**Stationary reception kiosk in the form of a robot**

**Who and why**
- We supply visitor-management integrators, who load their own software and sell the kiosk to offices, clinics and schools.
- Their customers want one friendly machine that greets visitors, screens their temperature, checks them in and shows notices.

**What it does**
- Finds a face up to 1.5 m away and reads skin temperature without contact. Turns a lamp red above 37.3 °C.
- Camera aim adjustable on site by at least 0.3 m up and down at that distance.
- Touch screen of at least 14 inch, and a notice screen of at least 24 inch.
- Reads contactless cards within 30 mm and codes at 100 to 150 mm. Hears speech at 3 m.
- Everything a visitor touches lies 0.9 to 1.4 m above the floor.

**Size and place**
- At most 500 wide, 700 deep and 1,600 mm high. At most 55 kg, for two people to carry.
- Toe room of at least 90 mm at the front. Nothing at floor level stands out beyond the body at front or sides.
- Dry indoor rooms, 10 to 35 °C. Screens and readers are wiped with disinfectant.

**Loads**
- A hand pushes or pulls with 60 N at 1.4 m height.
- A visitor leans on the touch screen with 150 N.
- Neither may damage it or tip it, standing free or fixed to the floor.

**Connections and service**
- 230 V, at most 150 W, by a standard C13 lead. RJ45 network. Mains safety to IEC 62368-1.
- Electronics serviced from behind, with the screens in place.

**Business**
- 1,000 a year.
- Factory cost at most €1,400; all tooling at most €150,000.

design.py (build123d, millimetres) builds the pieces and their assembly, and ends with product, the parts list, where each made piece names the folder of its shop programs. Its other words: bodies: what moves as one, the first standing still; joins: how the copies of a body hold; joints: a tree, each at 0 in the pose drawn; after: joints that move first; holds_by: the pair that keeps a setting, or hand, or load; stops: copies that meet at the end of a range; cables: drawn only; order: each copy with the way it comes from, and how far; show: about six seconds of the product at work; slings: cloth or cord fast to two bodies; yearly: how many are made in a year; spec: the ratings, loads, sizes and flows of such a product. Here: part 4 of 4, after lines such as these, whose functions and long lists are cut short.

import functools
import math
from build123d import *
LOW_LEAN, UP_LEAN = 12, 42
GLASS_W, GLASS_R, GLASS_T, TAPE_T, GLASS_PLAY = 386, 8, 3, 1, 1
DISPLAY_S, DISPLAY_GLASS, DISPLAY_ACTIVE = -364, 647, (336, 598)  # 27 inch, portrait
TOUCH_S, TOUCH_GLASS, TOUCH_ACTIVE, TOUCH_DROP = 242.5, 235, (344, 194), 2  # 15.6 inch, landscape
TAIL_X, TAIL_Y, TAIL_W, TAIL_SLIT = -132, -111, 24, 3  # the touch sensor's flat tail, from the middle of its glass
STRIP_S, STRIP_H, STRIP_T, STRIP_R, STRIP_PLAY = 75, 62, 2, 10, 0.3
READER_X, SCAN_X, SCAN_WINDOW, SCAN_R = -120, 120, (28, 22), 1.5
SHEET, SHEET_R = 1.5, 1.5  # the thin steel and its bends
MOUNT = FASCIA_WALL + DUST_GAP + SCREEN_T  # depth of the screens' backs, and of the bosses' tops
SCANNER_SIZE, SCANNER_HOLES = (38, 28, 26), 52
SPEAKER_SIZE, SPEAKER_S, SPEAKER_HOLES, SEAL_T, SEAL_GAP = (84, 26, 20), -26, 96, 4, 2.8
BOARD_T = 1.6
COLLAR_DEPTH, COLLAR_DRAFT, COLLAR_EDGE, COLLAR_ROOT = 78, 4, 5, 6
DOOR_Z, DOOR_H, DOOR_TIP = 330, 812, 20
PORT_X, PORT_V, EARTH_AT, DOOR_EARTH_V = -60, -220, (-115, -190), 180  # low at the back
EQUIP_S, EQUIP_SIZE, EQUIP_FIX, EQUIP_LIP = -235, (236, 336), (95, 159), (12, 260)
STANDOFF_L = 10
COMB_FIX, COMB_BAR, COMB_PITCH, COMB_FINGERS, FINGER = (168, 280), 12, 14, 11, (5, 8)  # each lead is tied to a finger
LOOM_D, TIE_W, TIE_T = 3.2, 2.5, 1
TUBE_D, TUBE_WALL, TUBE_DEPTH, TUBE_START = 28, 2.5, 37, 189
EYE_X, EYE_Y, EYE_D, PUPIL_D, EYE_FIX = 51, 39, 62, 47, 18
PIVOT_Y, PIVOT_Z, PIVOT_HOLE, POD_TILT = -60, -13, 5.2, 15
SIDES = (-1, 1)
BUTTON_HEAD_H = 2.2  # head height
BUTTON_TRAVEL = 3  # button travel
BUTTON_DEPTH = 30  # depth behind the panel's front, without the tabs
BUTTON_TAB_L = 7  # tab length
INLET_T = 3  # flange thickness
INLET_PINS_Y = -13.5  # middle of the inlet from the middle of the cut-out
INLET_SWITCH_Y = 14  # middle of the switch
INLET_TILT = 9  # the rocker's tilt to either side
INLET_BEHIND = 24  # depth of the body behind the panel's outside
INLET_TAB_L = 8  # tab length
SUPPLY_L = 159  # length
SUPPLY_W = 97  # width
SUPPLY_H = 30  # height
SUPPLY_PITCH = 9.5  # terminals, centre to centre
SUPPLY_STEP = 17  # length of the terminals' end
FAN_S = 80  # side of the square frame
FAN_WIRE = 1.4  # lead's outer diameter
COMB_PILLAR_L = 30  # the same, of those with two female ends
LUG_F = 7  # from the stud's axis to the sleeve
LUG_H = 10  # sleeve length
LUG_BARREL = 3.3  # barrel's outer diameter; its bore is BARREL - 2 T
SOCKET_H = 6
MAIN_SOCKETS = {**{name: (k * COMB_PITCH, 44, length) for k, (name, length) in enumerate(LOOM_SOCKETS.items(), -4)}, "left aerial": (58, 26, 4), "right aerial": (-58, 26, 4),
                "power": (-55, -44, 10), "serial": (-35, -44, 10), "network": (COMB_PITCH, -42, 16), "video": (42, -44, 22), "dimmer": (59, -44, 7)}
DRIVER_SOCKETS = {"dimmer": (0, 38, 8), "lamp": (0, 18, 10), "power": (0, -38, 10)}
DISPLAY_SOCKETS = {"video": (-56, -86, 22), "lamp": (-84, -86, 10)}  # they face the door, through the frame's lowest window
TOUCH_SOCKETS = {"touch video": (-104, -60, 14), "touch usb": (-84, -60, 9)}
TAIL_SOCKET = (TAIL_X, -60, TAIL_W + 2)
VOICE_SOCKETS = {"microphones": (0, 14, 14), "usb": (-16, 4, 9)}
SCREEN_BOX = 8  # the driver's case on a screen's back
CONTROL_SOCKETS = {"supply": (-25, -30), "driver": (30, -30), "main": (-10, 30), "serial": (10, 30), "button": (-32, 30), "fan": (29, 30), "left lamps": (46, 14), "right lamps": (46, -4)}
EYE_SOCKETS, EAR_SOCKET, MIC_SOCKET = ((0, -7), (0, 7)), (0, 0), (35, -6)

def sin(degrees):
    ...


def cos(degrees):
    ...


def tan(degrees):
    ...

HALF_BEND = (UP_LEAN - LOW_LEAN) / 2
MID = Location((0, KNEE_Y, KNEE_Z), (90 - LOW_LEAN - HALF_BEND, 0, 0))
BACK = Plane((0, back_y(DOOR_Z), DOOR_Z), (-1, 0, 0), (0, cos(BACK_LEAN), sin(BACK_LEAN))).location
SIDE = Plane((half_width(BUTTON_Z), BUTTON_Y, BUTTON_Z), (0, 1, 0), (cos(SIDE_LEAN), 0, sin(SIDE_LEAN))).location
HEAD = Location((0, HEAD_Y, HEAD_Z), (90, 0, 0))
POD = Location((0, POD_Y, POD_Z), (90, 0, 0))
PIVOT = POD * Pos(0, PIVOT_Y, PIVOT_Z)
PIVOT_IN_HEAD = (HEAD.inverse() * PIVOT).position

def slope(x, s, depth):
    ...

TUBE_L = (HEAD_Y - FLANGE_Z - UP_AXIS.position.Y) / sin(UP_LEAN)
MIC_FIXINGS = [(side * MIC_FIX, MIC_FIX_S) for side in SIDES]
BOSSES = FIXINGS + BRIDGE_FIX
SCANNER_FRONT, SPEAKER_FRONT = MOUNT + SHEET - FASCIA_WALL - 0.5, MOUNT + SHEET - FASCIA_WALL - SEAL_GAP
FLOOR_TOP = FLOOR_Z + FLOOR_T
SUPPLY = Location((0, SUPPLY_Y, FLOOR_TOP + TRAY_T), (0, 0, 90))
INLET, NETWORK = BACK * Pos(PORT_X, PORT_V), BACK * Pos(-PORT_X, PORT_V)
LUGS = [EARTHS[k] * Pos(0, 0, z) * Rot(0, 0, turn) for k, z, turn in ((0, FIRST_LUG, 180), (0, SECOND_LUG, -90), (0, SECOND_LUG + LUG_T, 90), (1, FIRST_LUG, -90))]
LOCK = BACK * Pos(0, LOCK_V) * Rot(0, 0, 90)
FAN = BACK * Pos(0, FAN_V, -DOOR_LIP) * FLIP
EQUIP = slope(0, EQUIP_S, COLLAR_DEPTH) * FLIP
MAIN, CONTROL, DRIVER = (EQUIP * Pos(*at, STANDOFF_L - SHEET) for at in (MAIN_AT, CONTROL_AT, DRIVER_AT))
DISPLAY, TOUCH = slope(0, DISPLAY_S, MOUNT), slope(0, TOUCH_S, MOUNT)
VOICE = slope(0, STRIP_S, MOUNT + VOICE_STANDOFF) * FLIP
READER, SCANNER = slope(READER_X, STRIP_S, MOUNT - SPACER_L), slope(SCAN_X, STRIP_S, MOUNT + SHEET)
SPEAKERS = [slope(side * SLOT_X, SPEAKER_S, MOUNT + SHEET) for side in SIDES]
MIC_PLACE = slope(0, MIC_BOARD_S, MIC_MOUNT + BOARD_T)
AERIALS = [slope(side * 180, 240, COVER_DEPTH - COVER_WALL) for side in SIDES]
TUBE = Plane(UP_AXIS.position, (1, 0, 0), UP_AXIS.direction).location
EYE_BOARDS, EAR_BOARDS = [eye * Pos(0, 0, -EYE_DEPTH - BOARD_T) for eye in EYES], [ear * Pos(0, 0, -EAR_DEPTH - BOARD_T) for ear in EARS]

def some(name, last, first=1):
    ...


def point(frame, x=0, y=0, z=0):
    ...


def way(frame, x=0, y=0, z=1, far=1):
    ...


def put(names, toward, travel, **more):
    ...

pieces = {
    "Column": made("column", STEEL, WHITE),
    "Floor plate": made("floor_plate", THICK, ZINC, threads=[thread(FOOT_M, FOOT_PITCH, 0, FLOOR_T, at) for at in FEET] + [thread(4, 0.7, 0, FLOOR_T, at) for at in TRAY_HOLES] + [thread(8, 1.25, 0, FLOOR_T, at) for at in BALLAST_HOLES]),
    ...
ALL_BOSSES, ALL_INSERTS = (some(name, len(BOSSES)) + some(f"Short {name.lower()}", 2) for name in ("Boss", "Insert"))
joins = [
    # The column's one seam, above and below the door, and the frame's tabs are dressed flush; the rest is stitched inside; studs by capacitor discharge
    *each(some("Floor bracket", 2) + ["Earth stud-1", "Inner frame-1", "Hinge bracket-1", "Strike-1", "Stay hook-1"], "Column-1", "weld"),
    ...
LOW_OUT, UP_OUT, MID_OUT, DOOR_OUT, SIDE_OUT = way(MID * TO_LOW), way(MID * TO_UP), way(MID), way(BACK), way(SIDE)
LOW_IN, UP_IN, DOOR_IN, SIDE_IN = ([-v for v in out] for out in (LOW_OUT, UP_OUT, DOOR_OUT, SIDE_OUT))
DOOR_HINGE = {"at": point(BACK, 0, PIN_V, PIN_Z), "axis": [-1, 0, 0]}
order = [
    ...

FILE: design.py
    *[{"group": f"boss {k}", "steps": [{"put": [ALL_INSERTS[k]]}, put(ALL_BOSSES[k], UP_OUT if s > 0 else LOW_OUT, 10)]} for k, (_, s) in enumerate(BOSSES + MIC_FIXINGS)],
    {"group": "fascia", "steps": [
        {"put": ["Fascia-1"]},
        *[put(f"@boss {k}", UP_IN if s > 0 else LOW_IN, 20) for k, (_, s) in enumerate(BOSSES + MIC_FIXINGS)], put(some("Speaker seal", 2), LOW_IN, 20),
        put("Display gasket-1", LOW_OUT, 10), put("Display glass-1", LOW_OUT, 10),
        put(["Touch gasket-1", "Strip gasket-1"], UP_OUT, 10), put(["Touch glass-1", "Reader strip-1"], UP_OUT, 10), put("Scanner pane-1", UP_OUT, 10),
        put("Display seal-1", LOW_IN, 15), put("Touch seal-1", UP_IN, 15),
        put(["Display chassis-1", "Display panel-1"], LOW_IN, 30), put("@display frame", LOW_IN, 30), put(some("Pillar", 12, 7), LOW_IN, 15),
        put(["Touchscreen chassis-1", "Touchscreen panel-1"], UP_IN, 30), put("Touch frame-1", UP_IN, 30), put(some("Pillar", 4), UP_IN, 15),
        put("@readers", UP_IN, 30), put("@microphones", UP_IN, 20), put(some("Boss screw", 2) + some("Microphone screw", 2) + some("Pillar", 6, 5), UP_IN, 15)]},
    put("@fascia", MID_OUT, 110),  # its screws get threadlocker and 1 N m
    put(some("Fascia washer", 6), UP_IN, 10), put(some("Fascia screw", 6), UP_IN, 20), put(some("Fascia washer", 12, 7), LOW_IN, 10), put(some("Fascia screw", 12, 7), LOW_IN, 20),
]


# ---------------------------------------------------------------- wiring

# Leads are drawn up to their sockets; the plugs, and the mains leads' insulated 4.8 receptacles, are left off
ON_COMB = COMB_PILLAR_L + SHEET + LOOM_D / 2
SERVICE_LOOP = 100  # the fascia comes 100 off its seat with all its leads plugged in


def at(frame, x=0, y=0, z=0):
    return (frame * Pos(x, y, z)).position


def lead(d, finish, *stops, moving=("column", 0)):
    """A cable along straight runs between the stops, its corners rounded; its last points may ride on a moving body."""
    runs = [b - a for a, b in zip(stops, stops[1:])]
    wants = [0] + [max(4.5 * d, 12) * tan(a.get_angle(b) / 2) for a, b in zip(runs, runs[1:])] + [0]
    fits = [min(1, (run.length - 0.5) / max(a + b, 0.1)) for run, a, b in zip(runs, wants, wants[1:])]
    through = [(stops[0], runs[0])]
    for k in range(1, len(runs)):
        through += [(stops[k] + run.normalized() * side * wants[k] * min(fits[k - 1:k + 1]), run) for side, run in zip(SIDES, runs[k - 1:k + 1])]
    through.append((stops[-1], runs[-1]))
    body, count = moving
    return {"d": d, "finish": finish, "through": [[body if k >= len(through) - count else "column", [round(v, 2) for v in p], [round(v, 4) for v in run.normalized()]]
                                                  for k, (p, run) in enumerate(through)]}


def plug(frame, socket, rise, seat=BOARD_T + SOCKET_H):
    """The two stops of a lead that rises from a socket on a board to so far above the equipment plate."""
    return [at(frame, *socket[:2], seat), at(frame, *socket[:2], rise - STANDOFF_L + SHEET)]


def main_plug(name, rise=ON_COMB):
    return plug(MAIN, MAIN_SOCKETS[name], rise)


def control_plug(name, rise=38, across=0):
    x, y = CONTROL_SOCKETS[name]
    return plug(CONTROL, (x + across, y), rise, BOARD_T)


def upper(x, s, depth):
    return slope(x, s, depth).position


def loom(start, s, x=None, loop=SERVICE_LOOP):
    """From the equipment plate round the knee and up behind the inner frame to its window; past its comb it bows back in a loop."""
    across, rise = start[-1].X, (EQUIP.inverse() * Pos(start[-1])).position.Z
    depth, tied = COLLAR_DEPTH + rise, [at(EQUIP, -across, COMB_FIX[1] / 2 + 32, rise)] * bool(loop)
    return [*start, *tied, at(MID, across, 0, -(depth + loop) / cos(HALF_BEND)), upper(across if x is None else x, s, depth)]


def neck(start, x, y, back):
    """On from the loom, through the neck's tube and into the head."""
    inside = HEAD.inverse() * TUBE * Pos(x, y, TUBE_L - y / tan(UP_LEAN) + back / sin(UP_LEAN))
    return [*loom(start, 150 + y, x, 0), upper(x, 150 + y, TUBE_DEPTH + y), at(HEAD, *inside.position)]


def from_below(finger):
    """Over a finger of the lower comb."""
    return [at(EQUIP, finger * COMB_PITCH, -y, ON_COMB) for y in (190, 132)]


def terminal(k, out=25):
    """The supply's terminals: live, neutral, earth, twice minus, twice plus."""
    y = 3 - SUPPLY_W / 2 + (k + 0.5) * SUPPLY_PITCH
    return [at(SUPPLY, SUPPLY_L / 2 + x, y, SUPPLY_H - 11.5) for x in (0.35 * SUPPLY_PITCH - SUPPLY_STEP / 2, out)]


def tab(x, y, out=18):
    return [at(INLET, x, y, -INLET_BEHIND - INLET_TAB_L - z) for z in (0, out)]


def lug(k, out=18, lift=0):
    return [at(LUGS[k], LUG_F + LUG_H + x, 0, LUG_BARREL / 2 + z) for x, z in ((0, 0), (out, lift))]


def screen_plug(frame, socket, out):
    return [at(frame, *socket[:2], -SCREEN_BOX - SOCKET_H - z) for z in (out, 0)]


def display_lead(start, finger, name, finish):
    """Over the lower comb, round a loop and through the frame's lowest window."""
    x, y = -DISPLAY_SOCKETS[name][0], DISPLAY_S + DISPLAY_SOCKETS[name][1] - EQUIP_S
    loop = [at(EQUIP, *stop) for stop in ((finger * COMB_PITCH, y - SERVICE_LOOP, ON_COMB), (x, y - SERVICE_LOOP, ON_COMB + 50), (x, y, ON_COMB + 50))]
    return lead(LOOM_D, finish, *start, at(EQUIP, finger * COMB_PITCH, -110, ON_COMB), *loop, screen_plug(DISPLAY, DISPLAY_SOCKETS[name], 0)[1])


def voice_plug(name, out):
    return [at(VOICE, *VOICE_SOCKETS[name][:2], BOARD_T + SOCKET_H + z) for z in (out, 0)]


def lamp_plug(frame, socket, out):
    return [at(frame, *socket, -z) for z in (out, 0)]


def camera_lead(name, side, x, z):
    rise = neck(main_plug(name), side * 6, -4, -PIVOT_IN_HEAD.Z - 2)
    return lead(LOOM_D, "black rubber", *rise, at(PIVOT, side * 6, 25, 4), at(POD, x, -14, z), at(POD, x, -5.5, z), moving=("pod", 5))


def lamp_lead(side, name, rise, eye):
    finger = -5 * side * COMB_PITCH
    start = [*control_plug(name, rise), *[at(EQUIP, finger, y, z) for y, z in ((20, rise), (110, ON_COMB), (162, ON_COMB), (184, ON_COMB + 8))]]
    return lead(LOOM_D, GREY, *neck(start, side * 5, 5, 38), at(HEAD, side * EYE_X, EYE_Y - 7, -40), lamp_plug(eye, EYE_SOCKETS[0], 0)[1])


def ear_lead(side, eye, ear):
    """With a loop that lets the rear shell come off."""
    loop = [at(HEAD, side * x, y, z) for x, y, z in ((EYE_X, EYE_Y + 7, -64), (45, -25, -64), (66, -20, -22))]
    return lead(2.6, GREY, lamp_plug(eye, EYE_SOCKETS[1], 0)[1], *loop, *lamp_plug(ear, EAR_SOCKET, 22))


BROWN, BLUE, EARTH, RED, DARK, GREY = "brown plastic", "blue plastic", "#9bb52a plastic", "red plastic", "black plastic", "grey plastic"
PINS, ROCKER = INLET_PINS_Y - 2, (INLET_SWITCH_Y - 3.5, INLET_SWITCH_Y + 3.5)  # each of the rocker's poles is a row of two tabs: live below, neutral above

# Mains, 100 to 240 V, 150 W: inlet with its T3.15 A fuse, two-pole rocker, supply; 0.75 mm2.
#   Earth, 1 mm2: inlet to the column's stud, on to supply and door. The door's earth and fan leads are long enough to stand it aside.
# 12 V, 12.5 A from the supply, 6 A drawn: 1.25 mm2 (AWG 16, for JST VH contacts) to the control board, whose 8 A fuse feeds, through one high-side MOSFET,
#   the main board (3 A with the touchscreen and the 5 V of its USB units) and the backlight driver (2.4 A), and through low-side ones
#   the fan (0.2 A), the button's ring (0.02 A) and the white and red lamps of eyes and ears (0.3 A).
# 3.3 V, 0.05 A from the control board's regulator, always on: its controller, which reads the button, sounds the beeper and talks to the main board.
#   A press switches the main board and backlight on; the next has the computer shut down and then cuts them; held for 5 s, it cuts them at once.
# Main board: eDP and USB to the touchscreen, whose controller takes the sensor's flat tail; LVDS to the display; 2 x 5 W to the speakers;
#   USB to both cameras, card reader, scanner and voice processor; two aerials; Ethernet. There is no motor but the fan's, and no stop button.
# Voice processor: 3.3 V and four inputs on a short screened lead to the microphones; it gets the speakers' sound over USB as its echo reference.
cables = [
    *[lead(2.3, colour, *tab(side * 7, PINS, out), *tab(-4, pole, out)[::-1]) for side, pole, out, colour in zip(SIDES, ROCKER, (18, 26), (BROWN, BLUE))],
    *[lead(2.3, colour, *tab(4, pole, out), *terminal(k, 22)[::-1]) for k, pole, out, colour in zip((0, 1), ROCKER, (36, 44), (BROWN, BLUE))],
    lead(2.6, EARTH, *tab(0, INLET_PINS_Y + 2, 28), at(BACK, PORT_X - 16, EARTH_AT[1], -50), *lug(0, 20, 3)[::-1]),
    lead(2.6, EARTH, *lug(1, 40, 4), *[at(Location(), x, 180, FLOOR_TOP + 14) for x in (90, 22)], *terminal(2, 15)[::-1]),
    lead(2.6, EARTH, *lug(2, 40, 5), at(BACK, EARTH_AT[0], 180, -20), at(BACK, -70, 180, -70), at(BACK, -50, 60, -80), at(BACK, 0, 60, -50), *lug(3, 60, 8)[::-1], moving=("door", 3)),
    *[lead(LOOM_D, colour, *terminal(k, 40), at(SUPPLY, 119.5, 2 - side * 2, rise), at(Location(), 63 - side * 4, -70, 330), *from_below(finger), *control_plug("supply", ON_COMB, side * 2)[::-1])
      for k, side, rise, finger, colour in ((4, 1, 130, -4, DARK), (5, -1, 145, -5, RED))],  # plus goes to the socket's pin 1, at the fuse, and minus to pin 2
    lead(LOOM_D, GREY, *[at(NETWORK, z=z) for z in (-30, -50)], at(Location(), -20, -60, 330), from_below(1)[0], *main_plug("network")[::-1]),
    lead(4, DARK, *control_plug("main"), *main_plug("power", 38)[::-1]),
    lead(3, GREY, *control_plug("serial"), *main_plug("serial", 38)[::-1]),
    lead(4, DARK, *control_plug("driver", 40), *plug(DRIVER, DRIVER_SOCKETS["power"], 40)[::-1]),
    lead(2.5, GREY, *main_plug("dimmer", 32), *plug(DRIVER, DRIVER_SOCKETS["dimmer"], 32)[::-1]),
    display_lead(main_plug("video"), 3, "video", DARK), display_lead(plug(DRIVER, DRIVER_SOCKETS["lamp"], ON_COMB), 5, "lamp", "white plastic"),
    lead(4, GREY, *control_plug("button", 60), at(EQUIP, -85, 180, 60), *[at(SIDE, z=-BUTTON_DEPTH - BUTTON_TAB_L - z) for z in (35, 0)]),
    *[lead(FAN_WIRE, colour, *control_plug("fan", 70, side), *[at(BACK, 20 + side, 160, z) for z in (-150, -60)],
           *[at(FAN, -side * 0.7, y, z) for y, z in ((-100, 20), (-46, 0.75), (-FAN_S / 2, 0.75))], moving=("door", 5)) for side, colour in zip(SIDES, (RED, DARK))],
    lead(0.3, "#b8742a plastic", *[upper(TAIL_X, TOUCH_S + TAIL_Y, depth) for depth in (GLASS_T, MOUNT + SCREEN_BOX + SOCKET_H + 12)], *screen_plug(TOUCH, TAIL_SOCKET, 12)),
    *[lead(LOOM_D, DARK, *loom(main_plug(name), TOUCH_S + socket[1], socket[0]), screen_plug(TOUCH, socket, 0)[1]) for name, socket in TOUCH_SOCKETS.items()],
    lead(LOOM_D, DARK, *loom(main_plug("reader"), STRIP_S + 12), upper(-2 * COMB_PITCH, STRIP_S + 12, 42), *[at(READER, 0, 12, z) for z in (-31, -SOCKET_H)]),
    lead(LOOM_D, DARK, *loom(main_plug("scanner"), STRIP_S), upper(4 * COMB_PITCH, STRIP_S, 56), upper(SCAN_X, STRIP_S, 56), at(SCANNER, z=SCANNER_FRONT - SCANNER_SIZE[2] - SOCKET_H)),
    *[lead(LOOM_D, RED, *loom(main_plug(name), 65, side * 19), upper(side * 19, 65, 52), at(place, z=-34), at(place, z=SPEAKER_FRONT - SPEAKER_SIZE[2] - SOCKET_H))
      for side, name, place in zip(SIDES, ("left speaker", "right speaker"), SPEAKERS)],
    lead(LOOM_D, DARK, *loom(main_plug("voice"), STRIP_S + VOICE_SOCKETS["usb"][1]), upper(3 * COMB_PITCH, STRIP_S + VOICE_SOCKETS["usb"][1], 46), *voice_plug("usb", 14)),
    lead(LOOM_D, GREY, *voice_plug("microphones", 14)[::-1], upper(MIC_SOCKET[0], 140, 34), *lamp_plug(MIC_PLACE, MIC_SOCKET, 18)),
    *[lead(1.2, DARK, *loom(main_plug(name, 50), 125, loop=0), upper(side * 58, 125, 44), upper(side * 180, 125, 44), at(place, 0, -55, 1), at(place, 0, -35, 1))
      for side, name, place in zip(SIDES, ("left aerial", "right aerial"), AERIALS)],
    camera_lead("face", -1, -9, -15), camera_lead("thermal", 1, 21, -5),
    *map(lamp_lead, SIDES, ("left lamps", "right lamps"), (52, 60), EYE_BOARDS), *map(ear_lead, SIDES, EYE_BOARDS, EAR_BOARDS),
]

product = {
    "name": "Reception kiosk robot",
    "yearly": 1000,
    "pieces": pieces,
    "bodies": {
        "column": ["Column-1"],
        "pod": ["Camera bracket-1", "Thermal camera-1", "Face camera-1", "Pod shell-1", "Pod front-1", "Pod window-1", *some("Camera screw", 4), *some("Bracket screw", 4),
                *some("Pod screw", 2), *some("Stop nut", 2), *some("Stop screw", 2), "Friction washer-1", "Wave washer-1", "Pivot screw-1", "Pivot nut-1", "Pivot pin-1", "Pivot clip-1"],
        "door": ["Door-1", "Lock barrel-1", "Lock nut-1", "Door earth stud-1", "Seat washer-2", "Earth lug-4", "Lug sleeve-4", "Earth washer-3", "Earth nut-3", "Stay stud-1", "Stay washer-1", "Stay nut-1",
                 "Fan duct-1", "Fan frame-1", *[copy for name in ("Duct stud", "Duct washer", "Duct nut", "Fan nut", "Fan washer", "Fan screw") for copy in some(name, 4)]],
        "cam": ["Lock plug-1", "Lock cam-1"],
        "button": ["Power button-1"],
        "rotor": ["Fan rotor-1"],
        "rocker": ["Mains rocker-1"],
        "guard": ["Terminal cover-1"],
    },
    "joins": joins,
    "joints": [
        {"name": "pod tilt", "type": "hinge", "on": "column", "moves": "pod", "at": point(PIVOT), "axis": [1, 0, 0], "range": [-POD_TILT, POD_TILT], "holds_by": ["Friction washer-1", "Pivot cheek-1"]},
        {"name": "door", "type": "hinge", "on": "column", "moves": "door", **DOOR_HINGE, "range": [0, DOOR_TIP], "after": {"lock": 90}, "holds_by": "hand"},  # unhooked, it also lifts off its pins
        {"name": "lock", "type": "hinge", "on": "door", "moves": "cam", "at": point(LOCK), "axis": DOOR_OUT, "range": [0, 90], "holds_by": ["Lock plug-1", "Lock barrel-1"]},
        {"name": "button", "type": "slide", "on": "column", "moves": "button", "at": point(SIDE, z=BUTTON_HEAD_H), "axis": SIDE_IN, "range": [0, BUTTON_TRAVEL]},
        {"name": "fan", "type": "hinge", "on": "door", "moves": "rotor", "at": point(FAN), "axis": DOOR_IN},
        {"name": "mains switch", "type": "hinge", "on": "column", "moves": "rocker", "at": point(INLET, 0, INLET_SWITCH_Y, INLET_T - 1), "axis": way(INLET, 0, 1, 0),
         "range": [0, 2 * INLET_TILT], "holds_by": ["Mains rocker-1", "Mains inlet-1"]},
        {"name": "terminal cover", "type": "hinge", "on": "column", "moves": "guard", "at": point(SUPPLY, SUPPLY_L / 2 - SUPPLY_STEP + 0.3, 0, SUPPLY_H - 0.5), "axis": way(SUPPLY, 0, -1, 0),
         "range": [0, 95], "holds_by": ["Terminal cover-1", "Power supply-1"]},
    ],
    "stops": [
        *[{"joint": "pod tilt", "at": side * POD_TILT, "between": ["Stop screw-1", "Pivot cheek-1"]} for side in SIDES],
        {"joint": "door", "at": 0, "between": ["Door-1", "Door buffer-1"]},  # at the other end the strap stops it
    ],
    "slings": [["Door stay-1", "column", "door"]],
    "cables": cables,
    "order": order,
    "show": [
        {"move": {"button": BUTTON_TRAVEL}, "seconds": 0.3}, {"move": {"button": 0}, "seconds": 0.3}, {"light": True, "seconds": 0.4},
        {"move": {"pod tilt": POD_TILT, "fan": 720}, "seconds": 1}, {"move": {"pod tilt": -POD_TILT, "fan": 1800}, "seconds": 1.4}, {"move": {"pod tilt": 0, "fan": 2520}, "seconds": 0.8},
        {"move": {"lock": 90}, "seconds": 0.5}, {"move": {"door": DOOR_TIP}, "seconds": 0.9}, {"move": {"door": 0}, "seconds": 0.8}, {"move": {"lock": 0}, "seconds": 0.4},
    ],
    "spec": {"size": [440, 696, 1446], "grams": 54000, "volts": 230, "watts": 150,
             "loads": [{"joint": "pod tilt", "newtons": 60}, {"on": "Touch glass-1", "newtons": 150, "way": UP_IN, "at": point(slope(0, TOUCH_S, 0))}]},  # a hand on the pod, and leaning on the screen
}
